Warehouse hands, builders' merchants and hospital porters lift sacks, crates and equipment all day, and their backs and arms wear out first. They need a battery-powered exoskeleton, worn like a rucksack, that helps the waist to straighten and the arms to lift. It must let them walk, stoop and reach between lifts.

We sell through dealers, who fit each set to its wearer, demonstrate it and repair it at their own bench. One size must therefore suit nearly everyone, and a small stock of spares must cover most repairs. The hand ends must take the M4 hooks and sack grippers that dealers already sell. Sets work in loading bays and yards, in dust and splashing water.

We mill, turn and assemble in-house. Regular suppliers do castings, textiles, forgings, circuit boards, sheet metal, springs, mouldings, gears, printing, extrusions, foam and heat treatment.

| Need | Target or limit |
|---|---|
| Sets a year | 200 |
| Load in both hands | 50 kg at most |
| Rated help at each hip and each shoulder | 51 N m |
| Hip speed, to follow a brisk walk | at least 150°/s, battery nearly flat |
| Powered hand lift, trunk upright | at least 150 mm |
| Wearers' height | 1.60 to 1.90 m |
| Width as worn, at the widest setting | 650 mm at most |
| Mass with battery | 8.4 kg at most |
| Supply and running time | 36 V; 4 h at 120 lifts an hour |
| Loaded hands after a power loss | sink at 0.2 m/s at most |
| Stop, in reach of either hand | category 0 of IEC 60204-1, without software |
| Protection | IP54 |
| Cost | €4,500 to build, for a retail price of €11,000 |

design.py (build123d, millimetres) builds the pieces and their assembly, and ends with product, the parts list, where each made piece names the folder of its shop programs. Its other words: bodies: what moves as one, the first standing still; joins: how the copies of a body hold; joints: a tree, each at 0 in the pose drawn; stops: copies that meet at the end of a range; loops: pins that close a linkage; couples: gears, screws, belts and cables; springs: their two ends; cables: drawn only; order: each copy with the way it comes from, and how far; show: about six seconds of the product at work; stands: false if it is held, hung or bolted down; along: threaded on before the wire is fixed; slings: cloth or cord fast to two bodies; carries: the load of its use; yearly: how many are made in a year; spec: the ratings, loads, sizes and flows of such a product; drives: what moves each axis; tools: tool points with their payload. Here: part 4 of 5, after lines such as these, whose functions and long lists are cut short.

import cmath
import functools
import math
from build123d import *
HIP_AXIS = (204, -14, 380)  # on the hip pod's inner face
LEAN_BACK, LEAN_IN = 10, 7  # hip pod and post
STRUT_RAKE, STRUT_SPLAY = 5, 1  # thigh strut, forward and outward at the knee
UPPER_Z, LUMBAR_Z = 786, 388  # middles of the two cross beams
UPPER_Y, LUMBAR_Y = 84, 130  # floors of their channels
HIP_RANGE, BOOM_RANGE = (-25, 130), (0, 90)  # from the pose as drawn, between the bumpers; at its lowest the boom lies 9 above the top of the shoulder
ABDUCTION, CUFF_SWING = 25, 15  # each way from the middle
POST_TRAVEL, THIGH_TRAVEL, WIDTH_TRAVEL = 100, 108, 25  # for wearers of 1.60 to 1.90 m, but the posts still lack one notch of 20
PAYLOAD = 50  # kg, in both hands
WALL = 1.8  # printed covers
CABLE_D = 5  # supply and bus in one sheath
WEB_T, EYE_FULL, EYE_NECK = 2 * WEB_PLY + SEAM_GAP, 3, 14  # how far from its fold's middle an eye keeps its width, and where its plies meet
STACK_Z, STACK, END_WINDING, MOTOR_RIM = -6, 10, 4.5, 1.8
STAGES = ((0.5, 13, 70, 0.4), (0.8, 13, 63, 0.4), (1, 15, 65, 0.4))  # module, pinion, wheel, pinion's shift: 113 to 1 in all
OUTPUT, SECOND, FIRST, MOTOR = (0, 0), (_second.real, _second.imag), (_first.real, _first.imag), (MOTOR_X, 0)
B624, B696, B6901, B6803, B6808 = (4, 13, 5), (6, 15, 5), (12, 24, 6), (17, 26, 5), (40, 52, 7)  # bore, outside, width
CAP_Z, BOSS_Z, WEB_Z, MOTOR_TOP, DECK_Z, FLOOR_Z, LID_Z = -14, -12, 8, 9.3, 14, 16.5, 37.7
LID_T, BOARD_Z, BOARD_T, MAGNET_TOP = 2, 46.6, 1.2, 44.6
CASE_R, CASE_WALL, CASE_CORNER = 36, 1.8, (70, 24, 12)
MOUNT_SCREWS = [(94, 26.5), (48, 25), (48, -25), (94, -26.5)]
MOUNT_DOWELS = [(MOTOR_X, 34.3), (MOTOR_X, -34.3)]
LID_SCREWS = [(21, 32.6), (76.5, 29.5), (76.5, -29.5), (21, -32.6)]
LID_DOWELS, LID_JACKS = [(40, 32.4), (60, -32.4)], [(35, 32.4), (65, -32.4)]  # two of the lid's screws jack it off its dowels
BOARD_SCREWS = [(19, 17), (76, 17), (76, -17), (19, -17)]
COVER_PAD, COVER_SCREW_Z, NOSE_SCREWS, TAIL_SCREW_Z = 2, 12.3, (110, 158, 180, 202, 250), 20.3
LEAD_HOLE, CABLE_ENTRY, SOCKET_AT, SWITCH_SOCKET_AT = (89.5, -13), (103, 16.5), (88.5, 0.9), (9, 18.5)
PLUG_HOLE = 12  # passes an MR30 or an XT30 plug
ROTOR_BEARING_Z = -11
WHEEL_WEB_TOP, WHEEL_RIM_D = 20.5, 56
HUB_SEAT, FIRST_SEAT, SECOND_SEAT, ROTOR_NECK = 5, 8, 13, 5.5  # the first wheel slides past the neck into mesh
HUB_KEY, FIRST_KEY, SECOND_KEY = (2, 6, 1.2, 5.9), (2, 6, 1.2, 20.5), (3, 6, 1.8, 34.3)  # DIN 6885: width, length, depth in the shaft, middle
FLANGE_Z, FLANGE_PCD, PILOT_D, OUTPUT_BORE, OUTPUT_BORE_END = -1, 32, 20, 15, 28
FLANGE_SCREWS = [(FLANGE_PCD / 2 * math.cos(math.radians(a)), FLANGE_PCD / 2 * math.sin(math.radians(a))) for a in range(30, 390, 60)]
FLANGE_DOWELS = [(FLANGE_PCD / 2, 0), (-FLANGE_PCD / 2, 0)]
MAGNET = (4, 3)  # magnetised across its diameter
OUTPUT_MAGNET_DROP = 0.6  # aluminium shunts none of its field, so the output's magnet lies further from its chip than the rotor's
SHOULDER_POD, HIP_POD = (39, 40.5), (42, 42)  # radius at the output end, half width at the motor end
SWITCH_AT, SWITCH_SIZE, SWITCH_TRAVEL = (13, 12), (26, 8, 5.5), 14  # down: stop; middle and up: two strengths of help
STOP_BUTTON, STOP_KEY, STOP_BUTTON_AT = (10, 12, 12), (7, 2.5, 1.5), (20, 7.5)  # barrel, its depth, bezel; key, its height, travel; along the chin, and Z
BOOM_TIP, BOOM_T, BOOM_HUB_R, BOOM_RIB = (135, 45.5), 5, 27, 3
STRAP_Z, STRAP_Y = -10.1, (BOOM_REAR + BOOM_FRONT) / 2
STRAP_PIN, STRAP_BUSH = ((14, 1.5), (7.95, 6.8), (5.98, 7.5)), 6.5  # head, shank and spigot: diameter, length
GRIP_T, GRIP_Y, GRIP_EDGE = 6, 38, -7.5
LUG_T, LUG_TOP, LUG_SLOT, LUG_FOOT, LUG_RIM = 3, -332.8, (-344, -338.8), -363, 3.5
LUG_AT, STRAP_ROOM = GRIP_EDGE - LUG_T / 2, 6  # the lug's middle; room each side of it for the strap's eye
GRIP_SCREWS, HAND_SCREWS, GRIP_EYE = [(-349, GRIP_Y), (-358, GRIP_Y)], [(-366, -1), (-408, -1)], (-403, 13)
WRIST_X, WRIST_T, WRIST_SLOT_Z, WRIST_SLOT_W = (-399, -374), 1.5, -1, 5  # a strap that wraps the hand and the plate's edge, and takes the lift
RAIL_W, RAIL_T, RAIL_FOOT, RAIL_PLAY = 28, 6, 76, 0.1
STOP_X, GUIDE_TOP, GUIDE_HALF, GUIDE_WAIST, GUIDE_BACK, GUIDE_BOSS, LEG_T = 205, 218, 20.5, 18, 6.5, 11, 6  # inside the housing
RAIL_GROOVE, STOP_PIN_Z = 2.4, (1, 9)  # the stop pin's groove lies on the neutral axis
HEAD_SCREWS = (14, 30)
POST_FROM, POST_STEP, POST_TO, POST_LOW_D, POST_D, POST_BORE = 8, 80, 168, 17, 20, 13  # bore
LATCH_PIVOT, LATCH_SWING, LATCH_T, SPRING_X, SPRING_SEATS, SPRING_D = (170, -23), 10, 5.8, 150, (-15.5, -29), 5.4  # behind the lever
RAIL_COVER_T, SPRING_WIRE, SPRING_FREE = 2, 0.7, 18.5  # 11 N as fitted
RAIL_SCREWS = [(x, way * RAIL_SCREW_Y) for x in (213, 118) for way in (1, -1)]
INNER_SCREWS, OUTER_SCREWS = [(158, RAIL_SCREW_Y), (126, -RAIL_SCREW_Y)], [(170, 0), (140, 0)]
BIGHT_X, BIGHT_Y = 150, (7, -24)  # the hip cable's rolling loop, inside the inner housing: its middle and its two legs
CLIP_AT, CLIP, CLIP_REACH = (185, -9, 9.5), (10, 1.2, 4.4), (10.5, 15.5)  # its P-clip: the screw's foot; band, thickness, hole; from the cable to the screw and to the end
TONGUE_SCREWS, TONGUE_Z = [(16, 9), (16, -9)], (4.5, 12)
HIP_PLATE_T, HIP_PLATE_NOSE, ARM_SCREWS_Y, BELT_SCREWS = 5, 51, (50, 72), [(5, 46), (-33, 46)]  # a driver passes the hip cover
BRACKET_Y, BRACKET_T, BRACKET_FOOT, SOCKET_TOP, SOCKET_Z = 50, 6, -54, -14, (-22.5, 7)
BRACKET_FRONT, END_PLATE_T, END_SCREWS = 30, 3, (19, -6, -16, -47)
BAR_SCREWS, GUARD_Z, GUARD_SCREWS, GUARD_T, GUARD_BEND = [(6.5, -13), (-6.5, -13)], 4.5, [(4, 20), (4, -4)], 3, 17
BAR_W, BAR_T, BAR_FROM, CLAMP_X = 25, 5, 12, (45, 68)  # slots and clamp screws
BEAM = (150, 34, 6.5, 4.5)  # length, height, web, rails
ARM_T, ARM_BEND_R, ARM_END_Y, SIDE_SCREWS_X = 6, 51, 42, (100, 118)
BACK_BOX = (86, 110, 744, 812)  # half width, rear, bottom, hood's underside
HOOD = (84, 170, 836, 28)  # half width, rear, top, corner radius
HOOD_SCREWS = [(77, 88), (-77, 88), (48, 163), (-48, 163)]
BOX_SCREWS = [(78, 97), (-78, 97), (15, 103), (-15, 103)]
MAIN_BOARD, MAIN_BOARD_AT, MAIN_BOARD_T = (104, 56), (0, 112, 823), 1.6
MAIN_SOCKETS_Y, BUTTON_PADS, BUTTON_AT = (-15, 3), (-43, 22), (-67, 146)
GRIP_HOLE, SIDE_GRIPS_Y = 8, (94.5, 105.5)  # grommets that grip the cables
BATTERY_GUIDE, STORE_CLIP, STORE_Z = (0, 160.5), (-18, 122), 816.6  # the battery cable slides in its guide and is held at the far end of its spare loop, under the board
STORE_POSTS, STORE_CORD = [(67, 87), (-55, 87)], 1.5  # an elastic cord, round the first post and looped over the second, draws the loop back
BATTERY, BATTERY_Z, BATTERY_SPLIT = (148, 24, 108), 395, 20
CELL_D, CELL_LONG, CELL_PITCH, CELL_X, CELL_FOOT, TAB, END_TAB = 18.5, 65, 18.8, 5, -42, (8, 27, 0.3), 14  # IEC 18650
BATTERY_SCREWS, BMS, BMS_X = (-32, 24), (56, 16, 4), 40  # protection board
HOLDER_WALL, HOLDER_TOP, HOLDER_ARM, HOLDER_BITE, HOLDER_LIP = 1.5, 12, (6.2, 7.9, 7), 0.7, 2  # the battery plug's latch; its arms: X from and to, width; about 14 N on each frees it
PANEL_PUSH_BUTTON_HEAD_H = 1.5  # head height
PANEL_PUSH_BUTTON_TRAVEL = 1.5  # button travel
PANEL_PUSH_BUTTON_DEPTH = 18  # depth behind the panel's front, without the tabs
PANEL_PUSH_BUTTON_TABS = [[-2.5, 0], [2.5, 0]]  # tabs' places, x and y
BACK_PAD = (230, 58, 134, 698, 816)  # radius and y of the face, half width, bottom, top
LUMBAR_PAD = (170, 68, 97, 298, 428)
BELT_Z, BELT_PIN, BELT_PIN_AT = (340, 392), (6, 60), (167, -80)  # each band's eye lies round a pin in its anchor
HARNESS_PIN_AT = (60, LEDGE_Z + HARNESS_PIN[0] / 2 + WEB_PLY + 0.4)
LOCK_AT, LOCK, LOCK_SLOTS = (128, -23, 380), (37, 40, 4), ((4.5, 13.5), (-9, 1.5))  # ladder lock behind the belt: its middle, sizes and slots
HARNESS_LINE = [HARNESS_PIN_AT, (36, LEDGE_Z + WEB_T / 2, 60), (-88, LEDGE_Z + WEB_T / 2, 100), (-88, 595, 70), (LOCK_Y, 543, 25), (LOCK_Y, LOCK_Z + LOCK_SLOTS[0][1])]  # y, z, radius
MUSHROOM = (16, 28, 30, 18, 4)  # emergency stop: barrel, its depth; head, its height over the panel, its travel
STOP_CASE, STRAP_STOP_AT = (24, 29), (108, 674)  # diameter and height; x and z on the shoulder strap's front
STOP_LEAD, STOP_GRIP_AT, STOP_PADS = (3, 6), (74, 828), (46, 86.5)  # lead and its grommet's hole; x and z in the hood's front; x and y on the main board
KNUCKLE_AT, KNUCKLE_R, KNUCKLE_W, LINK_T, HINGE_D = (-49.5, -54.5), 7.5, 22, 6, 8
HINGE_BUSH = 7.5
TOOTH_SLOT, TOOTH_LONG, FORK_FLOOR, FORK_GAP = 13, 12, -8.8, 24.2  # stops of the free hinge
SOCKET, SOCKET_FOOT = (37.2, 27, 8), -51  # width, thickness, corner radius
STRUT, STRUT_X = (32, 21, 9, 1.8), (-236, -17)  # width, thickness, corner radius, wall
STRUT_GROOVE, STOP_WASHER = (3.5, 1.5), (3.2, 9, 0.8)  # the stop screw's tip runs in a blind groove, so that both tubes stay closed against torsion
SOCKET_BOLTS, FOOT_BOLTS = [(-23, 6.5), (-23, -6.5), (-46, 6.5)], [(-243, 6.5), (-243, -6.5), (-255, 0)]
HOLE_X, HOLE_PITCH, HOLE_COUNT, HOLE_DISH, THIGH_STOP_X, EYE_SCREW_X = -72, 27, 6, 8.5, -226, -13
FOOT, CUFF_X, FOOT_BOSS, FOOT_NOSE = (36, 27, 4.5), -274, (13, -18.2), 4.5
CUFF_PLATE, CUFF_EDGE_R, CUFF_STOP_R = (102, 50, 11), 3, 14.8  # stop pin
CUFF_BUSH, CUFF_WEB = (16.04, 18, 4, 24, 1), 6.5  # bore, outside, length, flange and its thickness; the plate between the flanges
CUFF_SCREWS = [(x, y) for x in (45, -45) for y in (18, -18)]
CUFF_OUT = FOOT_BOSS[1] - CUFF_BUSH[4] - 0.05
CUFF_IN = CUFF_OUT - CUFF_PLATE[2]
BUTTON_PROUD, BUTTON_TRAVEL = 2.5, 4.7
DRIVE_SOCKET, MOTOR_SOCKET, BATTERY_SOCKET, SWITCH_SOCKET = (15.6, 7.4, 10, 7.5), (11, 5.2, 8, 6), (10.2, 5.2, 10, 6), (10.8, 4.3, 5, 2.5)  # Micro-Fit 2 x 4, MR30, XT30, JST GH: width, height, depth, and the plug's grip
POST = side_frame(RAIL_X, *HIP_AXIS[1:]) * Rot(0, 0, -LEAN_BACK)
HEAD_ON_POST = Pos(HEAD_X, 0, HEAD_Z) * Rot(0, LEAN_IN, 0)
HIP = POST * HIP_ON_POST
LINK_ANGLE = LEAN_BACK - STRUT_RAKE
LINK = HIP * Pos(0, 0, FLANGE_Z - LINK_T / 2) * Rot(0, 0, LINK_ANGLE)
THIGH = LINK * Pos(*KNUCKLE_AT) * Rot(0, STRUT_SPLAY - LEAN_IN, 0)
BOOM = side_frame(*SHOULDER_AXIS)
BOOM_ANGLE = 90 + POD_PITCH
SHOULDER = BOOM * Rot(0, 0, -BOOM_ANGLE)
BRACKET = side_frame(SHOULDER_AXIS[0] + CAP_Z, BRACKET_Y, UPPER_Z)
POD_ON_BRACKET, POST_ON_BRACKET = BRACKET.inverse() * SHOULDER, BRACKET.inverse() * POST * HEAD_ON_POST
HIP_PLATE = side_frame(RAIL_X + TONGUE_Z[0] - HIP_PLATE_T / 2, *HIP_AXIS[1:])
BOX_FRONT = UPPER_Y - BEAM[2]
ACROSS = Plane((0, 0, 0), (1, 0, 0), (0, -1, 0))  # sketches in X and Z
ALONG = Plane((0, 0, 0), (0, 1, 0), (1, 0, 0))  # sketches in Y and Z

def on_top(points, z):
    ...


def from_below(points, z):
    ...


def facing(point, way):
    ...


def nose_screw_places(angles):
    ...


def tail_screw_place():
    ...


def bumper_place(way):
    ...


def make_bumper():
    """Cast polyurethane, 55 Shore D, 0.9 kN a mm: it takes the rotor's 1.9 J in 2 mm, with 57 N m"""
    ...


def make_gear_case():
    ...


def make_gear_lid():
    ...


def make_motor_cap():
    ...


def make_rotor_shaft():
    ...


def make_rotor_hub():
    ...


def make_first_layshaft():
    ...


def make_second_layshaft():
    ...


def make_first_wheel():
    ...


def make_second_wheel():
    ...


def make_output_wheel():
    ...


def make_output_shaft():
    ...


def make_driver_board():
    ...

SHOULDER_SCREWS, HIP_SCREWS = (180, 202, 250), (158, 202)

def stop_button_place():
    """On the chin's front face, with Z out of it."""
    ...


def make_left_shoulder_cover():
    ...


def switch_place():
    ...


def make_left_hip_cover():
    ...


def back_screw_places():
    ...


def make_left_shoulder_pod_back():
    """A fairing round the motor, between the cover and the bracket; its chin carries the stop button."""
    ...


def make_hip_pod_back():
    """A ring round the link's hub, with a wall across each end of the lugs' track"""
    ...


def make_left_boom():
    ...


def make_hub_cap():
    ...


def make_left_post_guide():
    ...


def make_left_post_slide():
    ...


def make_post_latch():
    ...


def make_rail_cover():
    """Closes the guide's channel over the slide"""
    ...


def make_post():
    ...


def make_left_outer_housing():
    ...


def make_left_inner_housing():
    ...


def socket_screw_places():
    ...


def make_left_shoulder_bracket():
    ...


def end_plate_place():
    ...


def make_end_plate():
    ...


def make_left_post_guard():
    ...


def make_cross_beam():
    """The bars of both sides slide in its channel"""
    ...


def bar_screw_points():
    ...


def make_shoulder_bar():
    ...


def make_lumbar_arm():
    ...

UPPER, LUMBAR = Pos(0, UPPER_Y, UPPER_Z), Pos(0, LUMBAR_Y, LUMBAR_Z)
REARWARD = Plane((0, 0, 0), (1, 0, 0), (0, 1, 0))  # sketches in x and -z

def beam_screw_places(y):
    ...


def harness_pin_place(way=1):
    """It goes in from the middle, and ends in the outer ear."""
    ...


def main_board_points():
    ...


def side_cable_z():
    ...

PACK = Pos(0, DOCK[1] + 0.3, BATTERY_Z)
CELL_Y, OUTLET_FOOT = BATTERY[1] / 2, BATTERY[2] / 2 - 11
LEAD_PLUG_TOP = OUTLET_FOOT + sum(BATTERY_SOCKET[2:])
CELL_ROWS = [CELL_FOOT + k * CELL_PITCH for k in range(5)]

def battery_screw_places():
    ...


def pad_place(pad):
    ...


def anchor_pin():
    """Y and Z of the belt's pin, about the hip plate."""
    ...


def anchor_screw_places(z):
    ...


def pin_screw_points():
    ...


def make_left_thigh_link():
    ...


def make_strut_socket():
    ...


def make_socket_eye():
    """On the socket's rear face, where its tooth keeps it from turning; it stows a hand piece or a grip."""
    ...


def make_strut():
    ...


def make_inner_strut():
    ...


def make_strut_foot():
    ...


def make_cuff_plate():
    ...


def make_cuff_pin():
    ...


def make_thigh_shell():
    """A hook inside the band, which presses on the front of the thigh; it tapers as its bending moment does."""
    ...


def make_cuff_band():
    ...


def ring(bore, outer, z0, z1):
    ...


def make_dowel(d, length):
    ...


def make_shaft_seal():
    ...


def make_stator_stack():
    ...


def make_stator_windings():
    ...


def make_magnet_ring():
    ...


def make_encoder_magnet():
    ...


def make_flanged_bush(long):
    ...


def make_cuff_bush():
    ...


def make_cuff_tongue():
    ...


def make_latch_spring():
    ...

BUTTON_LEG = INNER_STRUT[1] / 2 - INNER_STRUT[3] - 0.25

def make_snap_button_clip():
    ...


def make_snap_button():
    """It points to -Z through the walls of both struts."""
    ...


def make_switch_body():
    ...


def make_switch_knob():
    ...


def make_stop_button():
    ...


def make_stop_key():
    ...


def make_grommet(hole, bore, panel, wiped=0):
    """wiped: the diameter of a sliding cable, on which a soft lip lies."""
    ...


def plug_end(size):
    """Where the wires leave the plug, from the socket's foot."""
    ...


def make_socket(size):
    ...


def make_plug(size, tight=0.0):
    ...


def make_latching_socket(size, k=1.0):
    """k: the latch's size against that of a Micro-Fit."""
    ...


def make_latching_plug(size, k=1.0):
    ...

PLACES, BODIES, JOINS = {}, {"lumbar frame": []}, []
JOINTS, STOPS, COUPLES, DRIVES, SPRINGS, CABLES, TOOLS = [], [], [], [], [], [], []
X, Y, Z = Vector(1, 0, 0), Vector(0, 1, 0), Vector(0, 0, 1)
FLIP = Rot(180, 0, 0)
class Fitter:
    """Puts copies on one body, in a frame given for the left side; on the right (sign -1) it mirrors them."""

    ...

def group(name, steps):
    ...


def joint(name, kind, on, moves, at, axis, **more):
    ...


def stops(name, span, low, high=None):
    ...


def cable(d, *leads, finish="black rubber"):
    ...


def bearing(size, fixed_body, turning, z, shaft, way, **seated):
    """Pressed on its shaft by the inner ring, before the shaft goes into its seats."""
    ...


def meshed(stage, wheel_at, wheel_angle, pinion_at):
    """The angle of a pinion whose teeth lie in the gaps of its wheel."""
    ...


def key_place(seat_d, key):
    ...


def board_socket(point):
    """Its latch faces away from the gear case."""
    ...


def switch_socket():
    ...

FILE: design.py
def fit_drive(name, pod, lever, lever_body, angle, span, way):
    """Motor, three spur stages and driver; all four are of one hand. way: 1 if the joint's angle turns about the pod's Z on the left.
    The gear train is built in the lid and lowered into the case with 6 g of lithium EP2 gear grease."""
    case, angle = Fitter(pod.body, pod.place()), angle * pod.sign
    second_angle = meshed(2, OUTPUT, angle, SECOND)
    first_angle = meshed(1, SECOND, second_angle, FIRST)
    output, second, first, rotor = (case.at(Pos(*at) * Rot(0, 0, turn), body) for at, turn, body in (
        (OUTPUT, angle, lever_body), (SECOND, second_angle, f"{name} second layshaft"), (FIRST, first_angle, f"{name} first layshaft"), (MOTOR, meshed(0, FIRST, first_angle, MOTOR), f"{name} rotor")))
    housing, cap, lid, board = case.copy("Gear case"), case.copy("Motor cap"), case.copy("Gear lid"), case.copy("Driver board", Pos(0, 0, BOARD_Z + BOARD_T) * FLIP)
    stator = [case.copy("Stator stack", Pos(*MOTOR, STACK_Z), glue=housing), case.copy("Stator windings", Pos(*MOTOR, STACK_Z))]
    bumpers = [case.copy("Bumper", bumper_place(flank * way * pod.sign), glue=housing) for flank in (1, -1)]
    rotor_shaft, first_shaft, second_shaft, output_shaft = rotor.copy("Rotor shaft"), first.copy("First layshaft"), second.copy("Second layshaft"), output.copy("Output shaft")
    hub, first_wheel, second_wheel, output_wheel = rotor.copy("Rotor hub", press=rotor_shaft), first.copy("First wheel", press=first_shaft), second.copy("Second wheel", press=second_shaft), output.copy("Output wheel")
    magnets = rotor.copy("Magnet ring", Pos(0, 0, STACK_Z), glue=hub)
    encoder = lambda on, shaft, drop=0: on.put(on.copy("Encoder magnet", Pos(0, 0, MAGNET_TOP - MAGNET[1] - drop), glue=shaft), Z, 10)
    sockets = {kind: case.copy(f"{kind} socket", place, solder=board) for kind, place in (("Drive", board_socket(SOCKET_AT)), ("Motor", board_socket(LEAD_HOLE)), ("Switch", switch_socket()))}
    plug = lambda kind, at, hold: case.moved(case.copy(f"{kind} plug", board_socket(at), **{hold: sockets[kind]}), -Z * 7.5, -Y * 45)
    apart = Vector(SECOND[0] - FIRST[0], SECOND[1] - FIRST[1]).normalized()
    steps = [
        case.put(housing),
        case.put(bumpers, -Z, 25),
        case.put(stator, -Z, 30),
        case.put(case.copy("Motor grommet", Pos(*LEAD_HOLE, FLOOR_Z), snap=housing), Z, 30),  # split: it closes round the lead after the plug has passed
        group(f"{name} rotor", [
            rotor.put(rotor_shaft),
            bearing("696", case.body, rotor, MOTOR_TOP, rotor_shaft, -Z, glue=housing),  # this one holds the rotor along its axis
            rotor.put(rotor.copy("Key 2 x 2 x 6", key_place(HUB_SEAT, HUB_KEY), press=rotor_shaft), X, 10),
            rotor.put(hub, -Z, 30),
            rotor.put(magnets, -Z, 30),
            bearing("624", case.body, rotor, ROTOR_BEARING_Z, rotor_shaft, -Z),
            encoder(rotor, rotor_shaft)]),
        case.put(f"@{name} rotor", -Z, 60),
        case.screws("Dowel 3 x 12", from_below(MOUNT_DOWELS, BOSS_Z + 6), 15, press=housing),
        case.put(cap, -Z, 20),
        group(f"{name} first layshaft", [
            first.put(first_shaft),
            first.put(first.copy("Key 2 x 2 x 6", key_place(FIRST_SEAT, FIRST_KEY), press=first_shaft), X, 10),
            first.put(first_wheel, -Z, 20),
            bearing("696", case.body, first, FLOOR_Z - B696[2], first_shaft, -Z),
            bearing("696", case.body, first, LID_Z, first_shaft, Z)]),
        group(f"{name} second layshaft", [
            second.put(second_shaft),
            second.put(second.copy("Key 3 x 3 x 6", key_place(SECOND_SEAT, SECOND_KEY), press=second_shaft), X, 10),
            second.put(second_wheel, Z, 20),
            bearing("6901", case.body, second, LID_Z, second_shaft, Z)]),
        group(f"{name} output", [
            output.put(output_shaft),
            output.screws("Dowel 4 x 26", on_top(FLANGE_DOWELS, FLANGE_Z - 5), 55, press=output_shaft),
            output.put(output_wheel, Z, 35),
            output.screws("Screw M4 x 10", on_top(FLANGE_SCREWS, WHEEL_WEB_TOP)),
            bearing("6808", case.body, output, FLOOR_Z - B6808[2], output_shaft, -Z),
            bearing("6803", case.body, output, LID_Z, output_shaft, Z),
            encoder(output, output_shaft, OUTPUT_MAGNET_DROP)]),
        group(f"{name} gear train", [
            case.put(lid),
            case.put(f"@{name} first layshaft", -Z, 20),
            case.moved(f"@{name} second layshaft", -Z * 6.8, apart * 45),
            case.put(f"@{name} output", -Z, 45),
            bearing("6901", case.body, second, FLOOR_Z - B6901[2], second_shaft, -Z)]),  # the shaft's other end is backed through the lid
        case.screws("Dowel 3 x 8", on_top(LID_DOWELS, LID_Z - 6), 20, press=housing),
        case.put(f"@{name} gear train", Z, 55),
        case.screws("Screw M2.5 x 8", on_top(LID_SCREWS, LID_Z + LID_T)),
        case.put(case.copy("Shaft seal", Pos(0, 0, 0.5), press=housing), -Z, 25),
        group(f"{name} driver", [case.put(board), case.put(list(sockets.values()), -Z, 15)]),
        case.put(f"@{name} driver", Z, 25),
        case.screws("Screw M2.5 x 6", on_top(BOARD_SCREWS, BOARD_Z + BOARD_T)),
    ]
    turn = Z * way * pod.sign
    joint(name, "hinge", case, output, (0, 0, 0), turn, range=list(span))
    stops(name, span, *([lever, bumper] for bumper in bumpers))
    leader = name
    for shaft, (_, pinion, wheel, _), pair in zip((second, first, rotor), STAGES[::-1], ([second_shaft, output_wheel], [first_shaft, second_wheel], [rotor_shaft, first_wheel])):
        joint(shaft.body, "hinge", case, shaft, (0, 0, FLOOR_Z), turn)
        COUPLES.append({"follows": shaft.body, "drive": leader, "ratio": -wheel / pinion, "between": pair})
        leader = shaft.body
    DRIVES.append({"joint": name, "by": [stator[0], magnets], "rated": 51, "peak": 76, "speed": 210, "brake": False})
    cable(3.5, case.lead((*LEAD_HOLE, STACK_Z + STACK + END_WINDING), Z), case.lead((*LEAD_HOLE, BOARD_Z - plug_end(MOTOR_SOCKET)), Z))
    return steps, [plug("Drive", SOCKET_AT, "snap"), plug("Motor", LEAD_HOLE, "press")], output_shaft, sockets["Switch"]


def fit_pod_back(pod, back):
    return [pod.put(back, -Z, 35), pod.screws("Screw M2.5 x 6", back_screw_places())]


def fit_pod_cover(pod, cover, angles):
    return [pod.put(cover, Z, 55), *[pod.screws("Screw M2.5 x 6", [place * Pos(0, 0, COVER_PAD)]) for place in nose_screw_places(angles) + [tail_screw_place()]]]


def fit_switch_lead(hip, socket):
    """Two twin leads, for the stop loop and the mode, from the switch in the cover to a plug on the board, with slack for the cover's way on. A bridge in the plug lets the hip coast."""
    case, gap = Fitter(hip.body, hip.place()), (CASE_R + HIP_POD[0] - WALL) / 2
    x, y, z = (switch_socket() * Pos(0, 0, plug_end(SWITCH_SOCKET))).position
    for way in (1, -1):
        along, level = SWITCH_AT[0] + way, LID_Z + LID_T + 2 + 0.8 * way
        rise = [hip.lead((along, gap, SWITCH_AT[1] + SWITCH_SIZE[1] / 2), Z), hip.lead((along, gap, 30), Z), hip.lead((1, 35.5, level), (-1, -0.2, 0)), hip.lead((-32, 3, level), -Y)]
        turn = [hip.lead((-25, -4, level), X), hip.lead((-18, 3, level), Y)] * (hip.sign > 0)
        cable(1.5, *rise, *turn, case.lead((x - 7, y + 7 - way, z - 1 + 0.6 * way), X), case.lead((x - 1.25 * way, y, z), -Y))
    return case.put(case.copy("Switch plug", switch_socket(), snap=socket), Y, 10)


def fit_stop_button(side, shoulder, socket):
    """Under each shoulder pod, where a raised hand finds it, wherever the boom stands. Its two leads go up beside the gear case and over the lid."""
    case, at = Fitter(shoulder.body, shoulder.place()), shoulder.at(stop_button_place())
    back, key = shoulder.copy(f"{side.capitalize()} shoulder pod back"), at.at(body=f"{side} stop key")
    button = [at.copy("Stop button", snap=back), key.copy("Stop button key")]
    joint(f"{side} stop button", "slide", at, key, (0, 0, 0), -Z, range=[0, STOP_KEY[2]], holds_by=button)
    x, y, z = (switch_socket() * Pos(0, 0, plug_end(SWITCH_SOCKET))).position
    for way in (0.6, -0.6):
        level = LID_Z + LID_T + 2.6 + way
        rise = [at.lead((STOP_BUTTON[0] / 2, way, 2.5 - STOP_BUTTON[1]), X), shoulder.lead((42 - way / 2, -35.5, 9 + way), (1, -0.3, 0.4)), *[shoulder.lead((47 - way, -CASE_R - 1, up), Z) for up in (DECK_Z + 1, LID_Z)], shoulder.lead((44 - way, -32, level), (-0.8, 1, 0))]
        nose = [shoulder.lead((0, -28, level), -X), shoulder.lead((-26, 0, level), Y), shoulder.lead((-2, 29, level), (1, 0.3, 0.1))] if shoulder.sign > 0 else [shoulder.lead((20, -29, level + 1), (-1, 0, 0.1))]
        cable(1, *rise, *nose, case.lead((x + way, y, z), -Y))
    return [group(f"{side} fairing", [shoulder.put(back), at.put(button, Z, 20)]), *fit_pod_back(shoulder, f"@{side} fairing")], case.put(case.copy("Switch plug", switch_socket(), snap=socket), Y, 10)


def drive_entry(pod):
    """The end of a cable's sheath in its pod. From there the cores bend into the plug's rear; only the two supply cores are drawn"""
    (x, y), end = CABLE_ENTRY, DECK_Z + 0.5
    for way in (1, -1):
        cable(2, pod.lead((x + 0.85 * way, 0.65 * way - y, end), Z), pod.lead((SOCKET_AT[0] + 1.5, SOCKET_AT[1] * pod.sign + 4.5 * way, BOARD_Z - plug_end(DRIVE_SOCKET)), Z))
    return pod.lead((x, -y, end), Z)


def lay_side_cables(back, top, head, shoulder, rail, hip):
    """From the main board through the side cover: one to the shoulder drive, one down the post to the hip drive."""
    x, z, (entry_x, entry_y) = MAIN_BOARD[0] / 2 + DRIVE_SOCKET[3], side_cable_z(), (CABLE_ENTRY[0], -CABLE_ENTRY[1])
    front, rear = (MAIN_BOARD_AT[1] + y for y in MAIN_SOCKETS_Y)
    (down, up), clipped = BIGHT_Y, (CLIP_AT[1] - CLIP_REACH[0], CLIP_AT[2] + CLIP[1] + CABLE_D / 2)
    cable(CABLE_D, back.lead((x, front, z), X), back.lead((HOOD[0], SIDE_GRIPS_Y[0], z), (1, 0, -0.15)), top.lead((104.6, 97.3, 810.1), (0.43, -0.31, -0.85)), top.lead((120.9, 75.4, 811.2), (0.2, -0.35, 0.89)),  # the sag takes up the shoulders' width
          shoulder.lead((entry_x + 1, entry_y, CAP_Z - BRACKET_T - 3), Z), shoulder.lead((entry_x, entry_y, 0), Z), drive_entry(shoulder))
    cable(CABLE_D, back.lead((x, rear, z), X), back.lead((HOOD[0], SIDE_GRIPS_Y[1], z), (1, -0.2, 0)), top.lead((108, 102, 827), (0.85, -0.5, 0.12)), top.lead((122, 80, 833), (0.35, -0.93, 0.12)), top.lead((134, 61, 821), (0.35, -0.35, -0.87)), head.lead((POST_TO + 16, 0, 0), -X), head.lead((0, 0, 0), -X),
          rail.lead((190, down, -9.5), -X), rail.lead((BIGHT_X, down, -9), -X), rail.lead((BIGHT_X - (down - up) / 2, (down + up) / 2, -8.2), -Y), rail.lead((BIGHT_X, up, -9), X),  # this loop rolls up 50 and pays out the post's travel
          rail.lead((201, up, -14), X), rail.lead((215.5, up, 0), Z), rail.lead((201, clipped[0] - 1.5, clipped[1]), (-1, 0.2, 0)), rail.lead((CLIP_AT[0] + CLIP[0] / 2, *clipped), -X), rail.lead((CLIP_AT[0] - CLIP[0] / 2, *clipped), -X),
          hip.lead((entry_x + 16, entry_y, -5), -X), hip.lead((entry_x, entry_y, 11), Z), drive_entry(hip))


def fit_leg(side, other, link):
    """The free hinge under the hip, the telescopic strut and the cuff."""
    thigh = Fitter(f"{side} strut", THIGH, link.sign)
    lower, cuff = thigh.at(body=f"{side} lower strut"), thigh.at(Pos(CUFF_X, 0, 0), f"{side} cuff")
    socket, strut, inner, foot = thigh.copy("Strut socket", across="Z"), thigh.copy("Strut"), lower.copy("Inner strut"), lower.copy("Strut foot")
    push = thigh.at(Pos(HOLE_X, 0, 0), f"{side} button")
    clip, button = lower.copy("Snap button clip", Pos(HOLE_X, 0, 0), clamp=inner), push.copy("Snap button")
    washer, stop = (thigh.copy(name, Pos(THIGH_STOP_X, 0, -STRUT[1] / 2 - out) * FLIP) for name, out in (("Stop washer", 0), ("Screw M3 x 4", STOP_WASHER[2])))
    plate, shell = cuff.copy("Cuff plate"), cuff.copy("Thigh shell", across="X")
    swing_stop = cuff.copy("Dowel 4 x 10", Pos(-CUFF_STOP_R, 0, CUFF_OUT - CUFF_WEB), press=plate)
    bolts = lambda on, points, thick: [on.screws("Screw M4 x 30", on_top(points, thick / 2)), on.screws("Nut M4", from_below(points, -thick / 2), 20)]
    steps = [
        group(f"{side} strut", [
            thigh.put(socket),
            *[thigh.moved(thigh.copy("Hinge bush", facing((0, way * FORK_GAP / 2, 0), -Y * way), press=socket), -Y * way * 8, X * 20) for way in (1, -1)],
            thigh.put(thigh.copy("Socket eye", across="Z"), -Y, 20),
            thigh.screws("Screw M3 x 8", [facing((EYE_SCREW_X, -SOCKET[0] / 2 - 4, 0), -Y)]),
            thigh.put(strut, -X, 50),
            *bolts(thigh, SOCKET_BOLTS, SOCKET[1])]),
        group(f"{side} thigh shell", [
            cuff.put(shell),
            cuff.screws("Insert M4 x 8", on_top(CUFF_SCREWS, CUFF_IN), 12, press=shell),
            {"put": [cuff.copy("Cuff band", across="X", glue=shell)], "in_place": "wound"},  # bonded along the shell; the cuff's screws pinch its end
            {"put": [cuff.copy("Cuff tongue", across="X", glue=shell)], "in_place": "wound"}]),
        group(f"{side} cuff", [
            cuff.put(plate),
            cuff.put(swing_stop, Z, 15),
            cuff.screws("Cuff bush", [Pos(0, 0, CUFF_OUT)], 10, press=plate),
            cuff.screws("Cuff bush", [Pos(0, 0, CUFF_OUT - CUFF_WEB) * FLIP], 10, press=plate),
            lower.put(lower.copy("Cuff pin", Pos(CUFF_X, 0, FOOT_BOSS[1]) * FLIP), -Z, 25),
            cuff.put(f"@{side} thigh shell", -Z, 20),
            cuff.screws("Screw M4 x 20", on_top(CUFF_SCREWS, CUFF_OUT))]),
        group(f"{side} leg", [
            lower.put(foot),
            lower.put(inner, X, 40),
            *bolts(lower, FOOT_BOLTS, FOOT[1]),
            lower.moved([clip, button], Z * (STRUT[1] / 2 + BUTTON_PROUD - BUTTON_LEG), X * 50),
            thigh.put(f"@{side} strut", X, 190) | {"aside": {button: thigh.way(Z * BUTTON_TRAVEL)}},
            thigh.put(washer, -Z, 10),
            thigh.put(stop, -Z, 15),
            cuff.put(f"@{side} cuff", -Z, 20),
            lower.screws("Screw M4 x 30", on_top([(CUFF_X, 0)], FOOT[1] / 2))]),
        thigh.put(f"@{side} leg", -X, 40),
        link.screws("Hinge pin", [facing((KNUCKLE_AT[0], KNUCKLE_AT[1] + 18, 0), -Y)], 45),
        link.screws("Screw M3 x 4", on_top(pin_screw_points(), HINGE_D / 2 + 4), 15),
    ]
    splay = LEAN_IN - STRUT_SPLAY
    spread, swing, length = (splay - ABDUCTION, splay + ABDUCTION), (-CUFF_SWING, CUFF_SWING), (0, THIGH_TRAVEL)
    joint(f"{side} abduction", "hinge", link, thigh, (0, 0, 0), Y, range=list(spread), holds_by="hand", lifted=True, after={f"{other} abduction": spread[1]})
    joint(f"{side} thigh length", "slide", thigh, lower, (THIGH_STOP_X, 0, 0), -X, range=list(length), holds_by=[button, strut], lifted=True, after={f"{side} button": BUTTON_TRAVEL})
    joint(f"{side} cuff swivel", "hinge", lower, cuff, (0, 0, CUFF_OUT), Z, range=list(swing), holds_by="hand", lifted=True)
    joint(f"{side} button", "slide", lower, push, (0, 0, -BUTTON_LEG), Z, range=[0, BUTTON_TRAVEL], flexes=clip)
    stops(f"{side} thigh length", length, [foot, strut], [stop, inner])
    stops(f"{side} cuff swivel", swing, [swing_stop, foot])
    return steps, socket, spread


def fit_strap(side, boom):
    """The lifting strap with its hand piece; its hanger turns on a pin in the boom's tip."""
    arm, hand = boom.at(body=f"{side} lifting strap"), side.capitalize()
    grip = arm.at(ACROSS.offset(-GRIP_Y).location)
    plate, lug, hanger = grip.copy("Grip plate", across="Z"), arm.copy("Strap lug", Pos(0, 0, LUG_AT), across="Z"), arm.copy("Strap hanger", Pos(0, 0, STRAP_Z), across="Z")
    strap = arm.copy(f"{hand} lifting strap", tie=lug)
    JOINS.append([strap, hanger, "tie"])
    pin = boom.copy("Pivot pin", Pos(*BOOM_TIP, FLANGE_Z - BOOM_T) * FLIP)
    TOOLS.append({"on": pin, "at": boom.point(*BOOM_TIP, STRAP_Z), "payload_kg": PAYLOAD / 2})
    joint(f"{side} strap", "hinge", boom, arm, (*BOOM_TIP, STRAP_Z), Z, slack=True)
    return [
        group(f"{side} strap", [
            arm.put(plate),
            grip.screws("Screw M4 x 6", from_below([GRIP_EYE], -GRIP_T / 2)),
            group(f"{side} lug", [arm.put([lug, hanger]), {"put": [strap], "in_place": "threaded"}]),  # through both slots, and then sewn
            arm.put(f"@{side} lug", -Z, 30),
            arm.screws("Screw M3 x 10", from_below(GRIP_SCREWS, GRIP_EDGE - LUG_T)),
            {"put": [arm.copy("Wrist strap", Pos(sum(WRIST_X) / 2, 0, 0), across="X", tie=plate)], "in_place": "threaded"},
            arm.put(arm.copy(f"{hand} hand piece"), Y, 50),
            grip.screws("Tapping screw 2.9 x 13", on_top(HAND_SCREWS, GRIP_T / 2))]),
        boom.put(boom.copy("Strap bush", Pos(*BOOM_TIP, FLANGE_Z - BOOM_T - 1 - (STRAP_PIN[1][1] - STRAP_BUSH) / 2)), -Z, 10),
        boom.moved(f"@{side} strap", -Z * 5, Y * 120),
        boom.put(pin, -Z, 25),
        boom.screws("Screw M4 x 10", on_top([BOOM_TIP], FLANGE_Z + BOOM_RIB)),
    ]


def post_screw(place, length):
    """A screw drawn back along its axis until its tip bears on the post."""
    post = POST_ON_BRACKET * ALONG.location
    return place * Pos(0, 0, POST_D / 2 / math.cos(math.radians(LEAN_IN)) + 0.19 + length - math.hypot(*tuple((post.inverse() * place).position)[:2]) / math.cos(math.radians(LEAN_IN)))

def fit_side(side, other, sign, lumbar, upper):
    hand = side.capitalize()
    world = Fitter(f"{side} hip frame", sign=sign)
    top = world.at(body=f"{side} shoulder frame")
    rail, hip, plate = world.at(POST), world.at(HIP), world.at(HIP_PLATE)
    slider, bracket, shoulder, lever = top.at(POST), top.at(BRACKET), top.at(SHOULDER), world.at(POST, f"{side} latch")
    link, boom, knob = world.at(LINK, f"{side} thigh link"), world.at(BOOM, f"{side} boom"), hip.at(switch_place(), f"{side} switch")
    guide, slide, latch = rail.copy(f"{hand} post guide"), slider.copy(f"{hand} post slide"), lever.copy("Post latch", across="Z")
    arm, bar = world.copy("Lumbar arm", LUMBAR, across="Z"), top.copy("Shoulder bar", ACROSS.offset(-UPPER_Y - BAR_T / 2).location * Pos(0, UPPER_Z))
    clamps = [[on.copy(screw, REARWARD.location * Pos(sign * x, 0, thick)) for x in CLAMP_X] for on, screw, thick in ((lumbar, "Screw M5 x 12", ARM_T), (upper, "Screw M5 x 10", BAR_T))]

    joint(f"{side} waist width", "slide", lumbar, world, (CLAMP_X[1], LUMBAR_Y, LUMBAR_Z), X, range=[0, WIDTH_TRAVEL], holds_by=[clamps[0][0], arm])
    joint(f"{side} post length", "slide", rail, slider, (STOP_X, 0, 0), X, range=[0, POST_TRAVEL], holds_by=[latch, slide], after={"left latch": LATCH_SWING, "right latch": LATCH_SWING})
    joint(f"{side} latch", "hinge", rail, lever, (*LATCH_PIVOT, 0), -Z, range=[0, LATCH_SWING])
    stops(f"{side} waist width", (0, WIDTH_TRAVEL), [arm, clamps[0][1]], [arm, clamps[0][0]])
    stops(f"{side} latch", (0, LATCH_SWING), [latch, guide])

    hip_cover, thigh_link, blade = hip.copy(f"{hand} hip cover"), link.copy(f"{hand} thigh link"), boom.copy(f"{hand} boom")
    hip_steps, hip_plugs, _, switch_inlet = fit_drive(f"{side} hip", hip, thigh_link, link.body, LINK_ANGLE, HIP_RANGE, -1)
    shoulder_steps, shoulder_plugs, boom_shaft, stop_inlet = fit_drive(f"{side} shoulder", shoulder, blade, boom.body, BOOM_ANGLE, BOOM_RANGE, 1)
    fairing_steps, stop_plug = fit_stop_button(side, shoulder, stop_inlet)
    switch = [hip.copy("Mode switch", switch_place(), snap=hip_cover), knob.copy("Mode switch knob", Pos(-SWITCH_TRAVEL / 2, 0))]
    joint(f"{side} switch", "slide", hip, knob, (0, 0, 0), X, range=[0, SWITCH_TRAVEL], holds_by=switch)
    stops(f"{side} switch", (0, SWITCH_TRAVEL), switch)
    leg_steps, socket, spread = fit_leg(side, other, link)
    stops(f"{side} abduction", spread, [thigh_link, socket])

    face = -RAIL_T / 2 - RAIL_PLAY - RAIL_COVER_T
    pivot, stop = rail.copy("Dowel 4 x 12", Pos(*LATCH_PIVOT, face - 0.2), press=guide), rail.copy("Dowel 4 x 8", Pos(STOP_X, 0, STOP_PIN_Z[0]), press=guide)
    stops(f"{side} post length", (0, POST_TRAVEL), [slide, stop])
    spring = rail.copy("Latch spring", facing((SPRING_X, SPRING_SEATS[0], 0), -Y))
    SPRINGS.append({"copy": spring, "from": [rail.body, rail.point(SPRING_X, SPRING_SEATS[0])], "to": [lever.body, rail.point(SPRING_X, SPRING_SEATS[1])]})
    head = slider.at(HEAD_ON_POST)
    post = head.copy("Post", ALONG.location, glue=slide)
    holder = bracket.copy(f"{hand} shoulder bracket", glue=post)
    arm_holes = [(LUMBAR_Z - HIP_AXIS[2], HIP_AXIS[1] - y) for y in ARM_SCREWS_Y]
    steps = [
        group(f"{side} hip drive", [
            *hip_steps,
            *fit_pod_back(hip, hip.copy("Hip pod back")),
            link.put(thigh_link, -Z, 30),
            link.screws("Screw M4 x 12", from_below(FLANGE_SCREWS, -LINK_T / 2))]),
        group(f"{side} shoulder drive", [
            *shoulder_steps,
            *fairing_steps,
            boom.put(blade, -Z, 30),
            boom.screws("Screw M4 x 12", from_below(FLANGE_SCREWS, FLANGE_Z - BOOM_T)),
            boom.put(boom.copy("Hub cap", snap=boom_shaft), -Z, 30)]),
        group(f"{side} side", [
            rail.put(guide),
            rail.put(pivot, -Z, 20),
            rail.put(stop, Z, 15),
            rail.put(slide, -Z, 40),
            rail.put(latch, -Z, 20),
            rail.put(spring, -Z, 20),
            rail.put(rail.copy("Rail cover", Pos(0, 0, face + RAIL_COVER_T / 2), across="Z"), -Z, 40),
            rail.screws("Screw M3 x 8", from_below(RAIL_SCREWS, face)),
            hip.put(f"@{side} hip drive", Z, 50),
            hip.screws("Screw M4 x 16", from_below(MOUNT_SCREWS, CAP_Z - LEG_T)),
            *leg_steps,
            head.put(post, X, 40),
            head.screws("Screw M4 x 12", [Pos(x, 0, POST_LOW_D / 2 + 12) for x in HEAD_SCREWS]),
            head.put(holder, X, 50),
            bracket.screws("Screw M4 x 8", [post_screw(place, 8) for place in socket_screw_places()]),
            *hip_plugs,  # the hip's cable is drawn up through the post, laid in its loop, clipped and plugged while the housings are off
            rail.put(rail.copy("Cable clip", Pos(*CLIP_AT), across="X"), Z, 20),
            rail.screws("Screw M4 x 8", [Pos(*CLIP_AT) * Pos(0, 0, 2 * CLIP[1] + 0.2)]),
            rail.put(rail.copy(f"{hand} outer housing"), Z, 30),
            rail.screws("Screw M3 x 8", on_top(OUTER_SCREWS, GUIDE_BOSS + 2)),
            rail.put(rail.copy(f"{hand} inner housing"), -Z, 40),
            rail.screws("Screw M3 x 10", from_below(INNER_SCREWS, face - 2)),
            bracket.put(bracket.copy(f"{hand} post guard"), Z, 30),
            bracket.screws("Screw M3 x 8", on_top(GUARD_SCREWS, GUARD_Z + GUARD_T)),
            bracket.put(top.copy("End plate", end_plate_place(), across="Z"), Y, 30),
            bracket.screws("Screw M3 x 8", [facing((x, BRACKET_FRONT + END_PLATE_T, -BRACKET_T / 2), Y) for x in END_SCREWS]),
            shoulder.put(shoulder.copy("Cable sleeve", Pos(CABLE_ENTRY[0] + 1, -CABLE_ENTRY[1], CAP_Z - BRACKET_T) * FLIP, press=holder), -Z, 10),
            shoulder.put(f"@{side} shoulder drive", Z, 40),
            shoulder.screws("Screw M4 x 16", from_below(MOUNT_SCREWS, CAP_Z - BRACKET_T)),
            top.put(bar, Y, 30),
            top.screws("Screw M5 x 12", [facing((x, UPPER_Y + BAR_T, UPPER_Z + z), Y) for x, z in bar_screw_points()]),
            group(f"{side} hip plate", [
                plate.put(plate.copy("Hip plate", across="Z")),
                plate.put(arm, Z, 10),
                plate.screws("Screw M5 x 10", from_below(arm_holes, -HIP_PLATE_T / 2))]),
            plate.put(f"@{side} hip plate", -Z, 30),
            rail.screws("Screw M5 x 12", from_below(TONGUE_SCREWS, TONGUE_Z[0] - HIP_PLATE_T)),
            *fit_strap(side, boom)]),
        world.put(f"@{side} side", Y, 250),
        lumbar.put(clamps[0], Y, 30),
    ]
    lay_side_cables(Fitter(upper.body, sign=sign), top, head, shoulder, rail, hip)
    back = top.at(UPPER)
    last = [
        *shoulder_plugs,  # the shoulder's cable is drawn in and plugged while its pod is open
        stop_plug,
        group(f"{side} hip cover", [hip.put(hip_cover), knob.put(switch, Z, 20)]),
        fit_switch_lead(hip, switch_inlet),
        *fit_pod_cover(hip, f"@{side} hip cover", HIP_SCREWS),
        *fit_pod_cover(shoulder, shoulder.copy(f"{hand} shoulder cover"), SHOULDER_SCREWS),
        back.moved(back.copy(f"{hand} side cover", across="X"), Y * 9.5, Z * 100),
        back.screws("Screw M3 x 8", [REARWARD.location * Pos(x, 0, BAR_T + 3) for x in SIDE_SCREWS_X]),
    ]
    return steps, last, clamps[1], bar


def main_sockets():
    x, y, z = MAIN_BOARD_AT
    sides = [Plane((way * (MAIN_BOARD[0] / 2 - DRIVE_SOCKET[2]), y + dy, z + MAIN_BOARD_T + DRIVE_SOCKET[1] / 2), Y * way, X * way).location for way in (1, -1) for dy in MAIN_SOCKETS_Y]
    return sides, Plane((x, y + MAIN_BOARD[1] / 2 - BATTERY_SOCKET[2], z + MAIN_BOARD_T + BATTERY_SOCKET[1] / 2), X, Y).location


def fit_battery(pack, dock):
    """Ten cells in series, in two columns; the even rows have their plus toward +x."""
    case, ends = pack.copy("Battery case", snap=dock), [CELL_X, CELL_X + CELL_LONG]
    columns, taps = [], []
    for way in (1, -1):
        low, high = sorted(way * x for x in ends)
        cells = [pack.copy("Cell", facing((high if k % 2 else low, CELL_Y, z), X * (-1) ** k), glue=case) for k, z in enumerate(CELL_ROWS)]
        links = {1: [], -1: []}
        for k, z in enumerate([CELL_ROWS[0] - 2, *(z + CELL_PITCH / 2 for z in CELL_ROWS[:-1]), CELL_ROWS[-1] + 4.5]):
            out, joined_cells = -way * (-1) ** k, cells[max(k - 1, 0) : k + 1]
            x = high if out > 0 else low
            links[out].append(pack.copy("Cell strap" if len(joined_cells) > 1 else "Cell tab", Plane((x, CELL_Y, z), Z, X * out).location))
            JOINS.extend([links[out][-1], cell, "weld"] for cell in joined_cells)
            taps += [(x + out * (TAB[2] + 0.4), z, k // 2)] * (k < 5 and (way, k) != (-1, 0))
        columns.append(group(f"cells {len(columns) + 1}", [pack.put(cells), *[pack.put(links[out], X * out, 10) for out in links]]))
    mouth = Pos(0, CELL_Y, LEAD_PLUG_TOP) * Rot(180, 0, 90)
    outlet, holder = pack.copy("Battery outlet", mouth, glue=case), pack.copy("Plug holder", Pos(0, CELL_Y, BATTERY[2] / 2), snap=case)
    plug = pack.copy("Battery lead plug", mouth, glue=holder, press=outlet)
    tab, roof, cups = CELL_ROWS[-1] + END_TAB / 2 + 3.5, BATTERY[2] / 2 - WALL, BATTERY[2] / 2 - BATTERY_SOCKET[2] + 1.2
    under, pads = roof - BMS[2], roof - 1.2
    cable(2, pack.lead((-CELL_X + TAB[2], CELL_Y, CELL_ROWS[0] - 6), X), pack.lead((CELL_X - TAB[2], CELL_Y, CELL_ROWS[0] - 6), X))
    cable(2, pack.lead((ends[1], CELL_Y, tab), -X), pack.lead((BMS_X + 17, CELL_Y, under), (-1, 0, 0.7)))
    cable(2, pack.lead((-ends[1], CELL_Y, tab), X), pack.lead((0, BATTERY[1] - 3.6, tab + 1), X), pack.lead((BMS_X - 8, CELL_Y + 2, under), (1, -0.3, 0.5)))
    for way in (1, -1):
        cable(2, pack.lead((BMS_X - 20, CELL_Y + 2 * way - 1, under), (-1, 0, -0.5)), pack.lead((BATTERY_SOCKET[1] / 2, CELL_Y + 2.5 * way, cups), -X))
    for x, z, lane in taps:  # a sense wire from each joint between cells
        y = CELL_Y - 3.5 + lane
        start = [pack.lead((x, y, z), Z), pack.lead((x, y, tab + 2 if abs(x) > CELL_X else 28), Z)]
        if x > CELL_X:
            cable(0.8, *start, pack.lead((BMS_X + 27, y, pads), (-1, 0, 0.5)))
        elif x < -CELL_X:
            cable(0.8, *start, pack.lead((x + 5, y + 1, pads - lane), (1, 0.3, 0)), pack.lead((4, BATTERY[1] - 3.6, pads - 1 - lane), X), pack.lead((BMS_X - 26 + 2 * lane, CELL_Y + 6, pads), (1, -0.4, 0.4)))
        else:
            cable(0.8, *start, pack.lead((x / 4 + 4, 3.3 + lane, 40.5 - x / 6), (1, -0.1, 0.8)), pack.lead((BMS_X - 26 + x / 4, 4 + lane, pads), Z))
    return [
        *columns,
        group("battery", [
            pack.put(case),
            pack.put(["@cells 1", "@cells 2"], Y, 30),
            pack.put(pack.copy("Protection board", Pos(BMS_X, CELL_Y - 1, BATTERY[2] / 2 - WALL - 1.2), glue=case), Y, 30),
            pack.put(outlet, Z, 20),
            pack.put(pack.copy("Battery lid"), Y, 30),
            pack.screws("Tapping screw 2.9 x 9.5", battery_screw_places())]),
        pack.put("@battery", Z, 90),
        group("battery lead", [pack.put(holder), pack.put(plug, -Z, 15)]),
        pack.put("@battery lead", Z, 15),
    ]


def lay_battery_cable(waist, back, socket):
    """Up the spine and into the hood, where one loop pays out the posts' travel against an elastic cord, which draws it in again."""
    store, ((ax, ay), (bx, by)), round_post = lambda x, y, way: back.lead((x, y, STORE_Z), way), STORE_POSTS, 2.5 + STORE_CORD / 2
    cable(CABLE_D, waist.lead((0, PACK.position.Y + CELL_Y, BATTERY_Z + LEAD_PLUG_TOP), Z), waist.lead((0, PACK.position.Y + CELL_Y, BATTERY_Z + BATTERY[2] / 2 + HOLDER_TOP), Z), waist.lead((0, 170, 520), (0, 0.05, 1)), back.lead((0, 165, 760), (0, -0.05, 1)), back.lead((*BATTERY_GUIDE, BACK_BOX[3]), Z),
          back.lead((16, 158.5, 828), (1, -0.1, 0)), back.lead((56, 153, 821), (1, -0.3, -0.25)), store(78, 123, -Y), store(61, 106, -X), store(10, STORE_CLIP[1] - 1.5, (-1, 0.2, 0)), store(STORE_CLIP[0] + 3, STORE_CLIP[1], -X),
          store(-38, STORE_CLIP[1], -X), store(-54, 138, Y), back.lead((-42, 156, 822), (0.75, 0.5, 0.3)), back.lead((-16, 162, 827.2), X), back.at(socket).lead((0, 0, plug_end(BATTERY_SOCKET)), -Z))
    cable(STORE_CORD, store(72, 108, -Y), store(ax + round_post, ay, -Y), store(ax, ay - round_post, -X), store(bx, by - round_post, -X), store(bx - round_post, by, Y), store(bx, by + round_post, X), store(bx + 12, by - round_post + STORE_CORD, X), finish="black fabric")  # tied round the loop; 8 N, and 12 N paid out


def fit_strap_stop(side, top, strap):
    """A mushroom head on the front of the shoulder strap. Its lead is stitched along the strap, and its two cores end on the main board, where they are soldered before the back lid closes."""
    mount = top.at(ACROSS.offset(WEB_T / 2 - HARNESS_LINE[2][0]).location * Pos(*STRAP_STOP_AT))
    at = mount.at(Pos(0, 0, STOP_CASE[1]))
    head = at.at(body=f"{side} stop head")
    case = mount.copy("Stop case", across="X", sew=strap)
    stop = [at.copy("Mushroom stop", glue=case), head.copy("Mushroom head")]
    joint(f"{side} mushroom stop", "slide", at, head, (0, 0, 0), -Z, range=[0, MUSHROOM[4]], holds_by=stop)
    (y, z, r), (grip_x, grip_z), inside = HARNESS_LINE[2], STOP_GRIP_AT, BOX_FRONT + WALL + 2
    bend, over = r + WEB_T / 2 + 4, []
    for x, angle in ((107, 0), (103, 30), (97, 60), (92, 90)):  # over the shoulder, outside the strap
        c, s = math.cos(math.radians(angle)), math.sin(math.radians(angle))
        over.append(top.lead((x, y + r - bend * c, z - r + bend * s), (0, s, c)))
    cable(STOP_LEAD[0], mount.lead((0, MUSHROOM[0] / 2, 4), Y), *over, top.lead((90, HARNESS_PIN_AT[0], 828.6), Y), top.lead((grip_x, BOX_FRONT - 1.5, grip_z), Y), top.lead((grip_x, inside, grip_z), Y))
    for way in (1, -1):
        cable(1.2, top.lead((grip_x, inside, grip_z + 0.7 * way), (-1, 0.5, 0)), top.lead((STOP_PADS[0] - 1.5 * way, STOP_PADS[1], MAIN_BOARD_AT[2] + MAIN_BOARD_T), -Z))
    return [group(f"{side} stop", [mount.put(case), at.put(stop, Z, 40)]), mount.put(f"@{side} stop", Z, 60)]


def fit_harness(back, ledge):
    """The belt's two bands, which the wearer closes on hook tape, and the shoulder straps with their ladder locks. The pins slide through the sewn eyes and are bonded in."""
    threaded = lambda copy: {"put": [copy], "in_place": "threaded"}
    bands, straps = [], []
    for side, sign, name in (("left", 1, "Belt tongue"), ("right", -1, "Belt")):
        hip, top = Fitter(f"{side} hip frame", sign=sign), Fitter(back.body, sign=sign)
        anchor = hip.at(HIP_PLATE * Pos(sum(BELT_Z) / 2 - HIP_AXIS[2], 0))
        block = anchor.copy("Belt anchor", across="X")
        pin = anchor.copy("Dowel 6 x 60", facing((-BELT_PIN[1] / 2, *anchor_pin()), X), glue=block)
        band = Fitter(hip.body).copy(name, Pos(0, 0, BELT_Z[0]), tie=pin)
        tape = [threaded(hip.copy("Belt tape", Pos(0, 0, sum(BELT_Z) / 2), sew=band))] if sign > 0 else []
        bands += [
            group(f"{side} belt", [anchor.put(block), anchor.screws("Insert M4 x 8", anchor_screw_places(-HIP_PLATE_T / 2), 20, press=block), threaded(band), *tape, anchor.put(pin, X * sign, 70)]),
            anchor.put(f"@{side} belt", Y, 60),
            anchor.screws("Screw M4 x 12", anchor_screw_places(HIP_PLATE_T / 2))]
        lock, pin = hip.copy("Ladder lock", Pos(*LOCK_AT), across="X"), top.copy("Dowel 5 x 50", harness_pin_place(), glue=ledge)
        tail, strap = hip.copy("Harness tail", Pos(LOCK_AT[0], 0, 0), across="X", sew=band, tie=lock), top.copy(f"{side.capitalize()} shoulder strap", UPPER, across="X", sew=lock, tie=pin)
        straps += [threaded(tail), {"put": [lock], "along": tail}, threaded(strap), top.put(pin, -X, 55), *fit_strap_stop(side, top, strap)]
    return bands, straps


def fit_all():
    waist, back = Fitter("lumbar frame"), Fitter("upper back")
    lumbar, upper = waist.at(LUMBAR), back.at(UPPER)
    beams = [on.copy("Cross beam", REARWARD.location) for on in (lumbar, upper)]
    left, left_last, left_clamps, left_bar = fit_side("left", "right", 1, lumbar, upper)
    right, right_last, right_clamps, _ = fit_side("right", "left", -1, lumbar, upper)
    joint("shoulder width", "slide", Fitter("left shoulder frame"), back, (CLAMP_X[1], UPPER_Y, UPPER_Z), -X, range=[0, WIDTH_TRAVEL], holds_by=[left_clamps[0], left_bar])
    stops("shoulder width", (0, WIDTH_TRAVEL), [left_bar, left_clamps[1]], [left_bar, left_clamps[0]])
    shell, dock, plate, box, hood, lid = lumbar.copy("Lumbar shell"), lumbar.copy("Battery dock"), *(upper.copy(f"Back {name}") for name in ("plate", "box", "hood", "lid"))
    front = lumbar.copy("Lumbar plate")
    board, (sides, rear), top = back.copy("Main board", Pos(*MAIN_BOARD_AT)), main_sockets(), HOOD[2] + LID_T
    sockets = [back.copy("Drive socket", place, solder=board) for place in sides] + [back.copy("Battery socket", rear, solder=board)]
    plugs = [back.moved(back.copy(f"{kind} plug", place, **{hold: socket}), Plane(place).z_dir * 8, Z * 30) for (kind, hold), place, socket in zip([("Drive", "snap")] * 4 + [("Battery", "press")], sides + [rear], sockets)]
    pads = []
    for on, name, pad, carrier in ((back, "Back", BACK_PAD, plate), (waist, "Lumbar", LUMBAR_PAD, front)):
        foam = on.copy(f"{name} pad", pad_place(pad), glue=carrier)
        pads += [on.put(foam, -Y, 40), on.put(on.copy(f"{name} pad face", pad_place(pad), glue=foam), -Y, 40)]
    lay_battery_cable(waist, back, rear)
    key = back.at(Pos(*BUTTON_AT, top), "power button")
    button, stroke = [back.copy("Power button", key.frame), key.copy("Power button key")], (0, PANEL_PUSH_BUTTON_TRAVEL)
    joint("power button", "slide", back, key, (0, 0, PANEL_PUSH_BUTTON_HEAD_H), -Z, range=list(stroke), holds_by=button)
    for (dx, _), way in zip(PANEL_PUSH_BUTTON_TABS, (-1, 1)):
        x, y = (a + b for a, b in zip(MAIN_BOARD_AT, BUTTON_PADS))
        cable(1.5, back.lead((BUTTON_AT[0] + dx, BUTTON_AT[1] - 1.1, top - PANEL_PUSH_BUTTON_DEPTH - 3), -Y), back.lead((-57, y + 2 * way, 828), (1, 0, 1)), back.lead((x - 2.1 * way, y, MAIN_BOARD_AT[2] + MAIN_BOARD_T), -Z))
    bands, harness = fit_harness(back, plate)
    grips = [back.at(facing((way * HOOD[0], y, side_cable_z()), X * way)) for way in (1, -1) for y in SIDE_GRIPS_Y]
    stop_grips = [back.at(facing((way * STOP_GRIP_AT[0], BOX_FRONT, STOP_GRIP_AT[1]), -Y)) for way in (1, -1)]
    spine = upper.copy("Spine strap", glue=box)
    JOINS.append([spine, shell, "glue"])
    return [
        lumbar.put(beams[0]),
        *left,
        *right,
        upper.put(beams[1], -Y, 60),
        upper.put(left_clamps + right_clamps, Y, 30),
        lumbar.put(shell, -Y, 60),
        group("back plate", [upper.put(plate), upper.screws("Insert M3 x 6", beam_screw_places(-BEAM[2]), 10, press=plate)]),
        upper.put("@back plate", -Y, 80),
        group("back box", [
            back.put(box),
            back.put(hood, Z, 20),
            back.screws("Tapping screw 2.9 x 9.5", on_top(BOX_SCREWS, BACK_BOX[3] + WALL)),
            back.put(back.copy("Cable guide", Pos(*BATTERY_GUIDE, BACK_BOX[3] + WALL), snap=hood), Z, 30),  # split: it closes round the battery cable after the plug has passed
            *[grip.put(grip.copy("Stop lead grip", snap=hood), Z, 10) for grip in stop_grips],
            group("main board", [back.put(board), back.put(sockets, Z, 15)]),
            back.put("@main board", Z, 30),
            back.screws("Tapping screw 2.9 x 9.5", on_top(main_board_points(), MAIN_BOARD_AT[2] + MAIN_BOARD_T))]),
        upper.put("@back box", Y, 60),
        upper.screws("Screw M3 x 20", beam_screw_places(BEAM[3] + 2)),
        {"put": [spine], "in_place": "threaded"},
        lumbar.put(front, -Y, 60),
        lumbar.put(dock, Y, 30),
        lumbar.screws("Tapping screw 2.9 x 22", beam_screw_places(BEAM[3] + 2)),
        *pads,
        *plugs,
        *[grip.put(grip.copy("Cable grip", snap=hood), Z, 10) for grip in grips],
        group("back lid", [back.put(lid), back.put(button, Z, 30), back.put(back.copy("Power button nut", Pos(*BUTTON_AT, top)), -Z, 30)]),
        back.put("@back lid", Z, 25),
        back.screws("Tapping screw 2.9 x 9.5", on_top(HOOD_SCREWS, top)),
        *bands,
        *left_last,
        *right_last,
        *harness,
        *fit_battery(waist.at(PACK), dock),
    ]


ORDER = fit_all()


def copies(name, piece):
    return [place * piece for place in PLACES[name]]


if __name__ == "__main__":
    assembly = Compound(children=[
        *copies("Cross beam", make_cross_beam()),  # Cross beam
        PLACES["Left post guide"][0] * make_left_post_guide(),  # Left post guide-1
        PLACES["Left post slide"][0] * make_left_post_slide(),  # Left post slide-1
        *copies("Post latch", make_post_latch()),  # Post latch
        *copies("Lumbar arm", make_lumbar_arm()),  # Lumbar arm
        *copies("Shoulder bar", make_shoulder_bar()),  # Shoulder bar
        *copies("Gear case", make_gear_case()),  # Gear case
        *copies("Motor cap", make_motor_cap()),  # Motor cap
        *copies("Gear lid", make_gear_lid()),  # Gear lid
        *copies("Driver board", make_driver_board()),  # Driver board
        *copies("Stator stack", make_stator_stack()),  # Stator stack
        *copies("Stator windings", make_stator_windings()),  # Stator windings
        *copies("Rotor shaft", make_rotor_shaft()),  # Rotor shaft
        *copies("First layshaft", make_first_layshaft()),  # First layshaft
        *copies("Second layshaft", make_second_layshaft()),  # Second layshaft
        *copies("Output shaft", make_output_shaft()),  # Output shaft
        *copies("Rotor hub", make_rotor_hub()),  # Rotor hub
        *copies("First wheel", make_first_wheel()),  # First wheel
        *copies("Second wheel", make_second_wheel()),  # Second wheel
        *copies("Output wheel", make_output_wheel()),  # Output wheel
        *copies("Magnet ring", make_magnet_ring()),  # Magnet ring
        *copies("Drive socket", make_latching_socket(DRIVE_SOCKET)),  # Drive socket
        *copies("Motor socket", make_socket(MOTOR_SOCKET)),  # Motor socket
        *copies("Drive plug", make_latching_plug(DRIVE_SOCKET)),  # Drive plug
        *copies("Switch socket", make_latching_socket(SWITCH_SOCKET, 0.6)),  # Switch socket
        *copies("Switch plug", make_latching_plug(SWITCH_SOCKET, 0.6)),  # Switch plug
        *copies("Motor plug", make_plug(MOTOR_SOCKET, 0.015)),  # Motor plug
        *copies("Motor grommet", make_grommet(PLUG_HOLE, 3.5, FLOOR_Z - DECK_Z)),  # Motor grommet
        *copies("Encoder magnet", make_encoder_magnet()),  # Encoder magnet
        *copies("Shaft seal", make_shaft_seal()),  # Shaft seal
        PLACES["Left hip cover"][0] * make_left_hip_cover(),  # Left hip cover-1
        PLACES["Left thigh link"][0] * make_left_thigh_link(),  # Left thigh link-1
        *copies("Bumper", make_bumper()),  # Bumper
        *copies("Mode switch", make_switch_body()),  # Mode switch
        *copies("Mode switch knob", make_switch_knob()),  # Mode switch knob
        *copies("Strut socket", make_strut_socket()),  # Strut socket
        *copies("Strut", make_strut()),  # Strut
        *copies("Inner strut", make_inner_strut()),  # Inner strut
        *copies("Strut foot", make_strut_foot()),  # Strut foot
        *copies("Snap button clip", make_snap_button_clip()),  # Snap button clip
        *copies("Snap button", make_snap_button()),  # Snap button
        *copies("Cuff plate", make_cuff_plate()),  # Cuff plate
        *copies("Thigh shell", make_thigh_shell()),  # Thigh shell
        *copies("Hinge bush", make_flanged_bush(HINGE_BUSH)),  # Hinge bush
        *copies("Socket eye", make_socket_eye()),  # Socket eye
        *copies("Cuff pin", make_cuff_pin()),  # Cuff pin
        *copies("Cuff band", make_cuff_band()),  # Cuff band
        *copies("Cuff tongue", make_cuff_tongue()),  # Cuff tongue
        *copies("Cuff bush", make_cuff_bush()),  # Cuff bush
        *copies("Stop washer", ring(*STOP_WASHER[:2], 0, STOP_WASHER[2])),  # Stop washer
        *copies("Hinge pin", make_dowel(HINGE_D, 36)),  # Hinge pin
        *copies("Latch spring", make_latch_spring()),  # Latch spring
        *copies("Post", make_post()),  # Post
        PLACES["Left shoulder bracket"][0] * make_left_shoulder_bracket(),  # Left shoulder bracket-1
        *copies("Hip pod back", make_hip_pod_back()),  # Hip pod back
        PLACES["Left shoulder cover"][0] * make_left_shoulder_cover(),  # Left shoulder cover-1
        PLACES["Left shoulder pod back"][0] * make_left_shoulder_pod_back(),  # Left shoulder pod back-1
        *copies("Stop button", make_stop_button()),  # Stop button
        *copies("Stop button key", make_stop_key()),  # Stop button key
        PLACES["Left boom"][0] * make_left_boom(),  # Left boom-1
        *copies("Hub cap", make_hub_cap()),  # Hub cap
        *copies("Rail cover", make_rail_cover()),  # Rail cover
        PLACES["Left outer housing"][0] * make_left_outer_housing(),  # Left outer housing-1
        PLACES["Left inner housing"][0] * make_left_inner_housing(),  # Left inner housing-1
        PLACES["Left post guard"][0] * make_left_post_guard(),  # Left post guard-1
        *copies("End plate", make_end_plate()),  # End plate
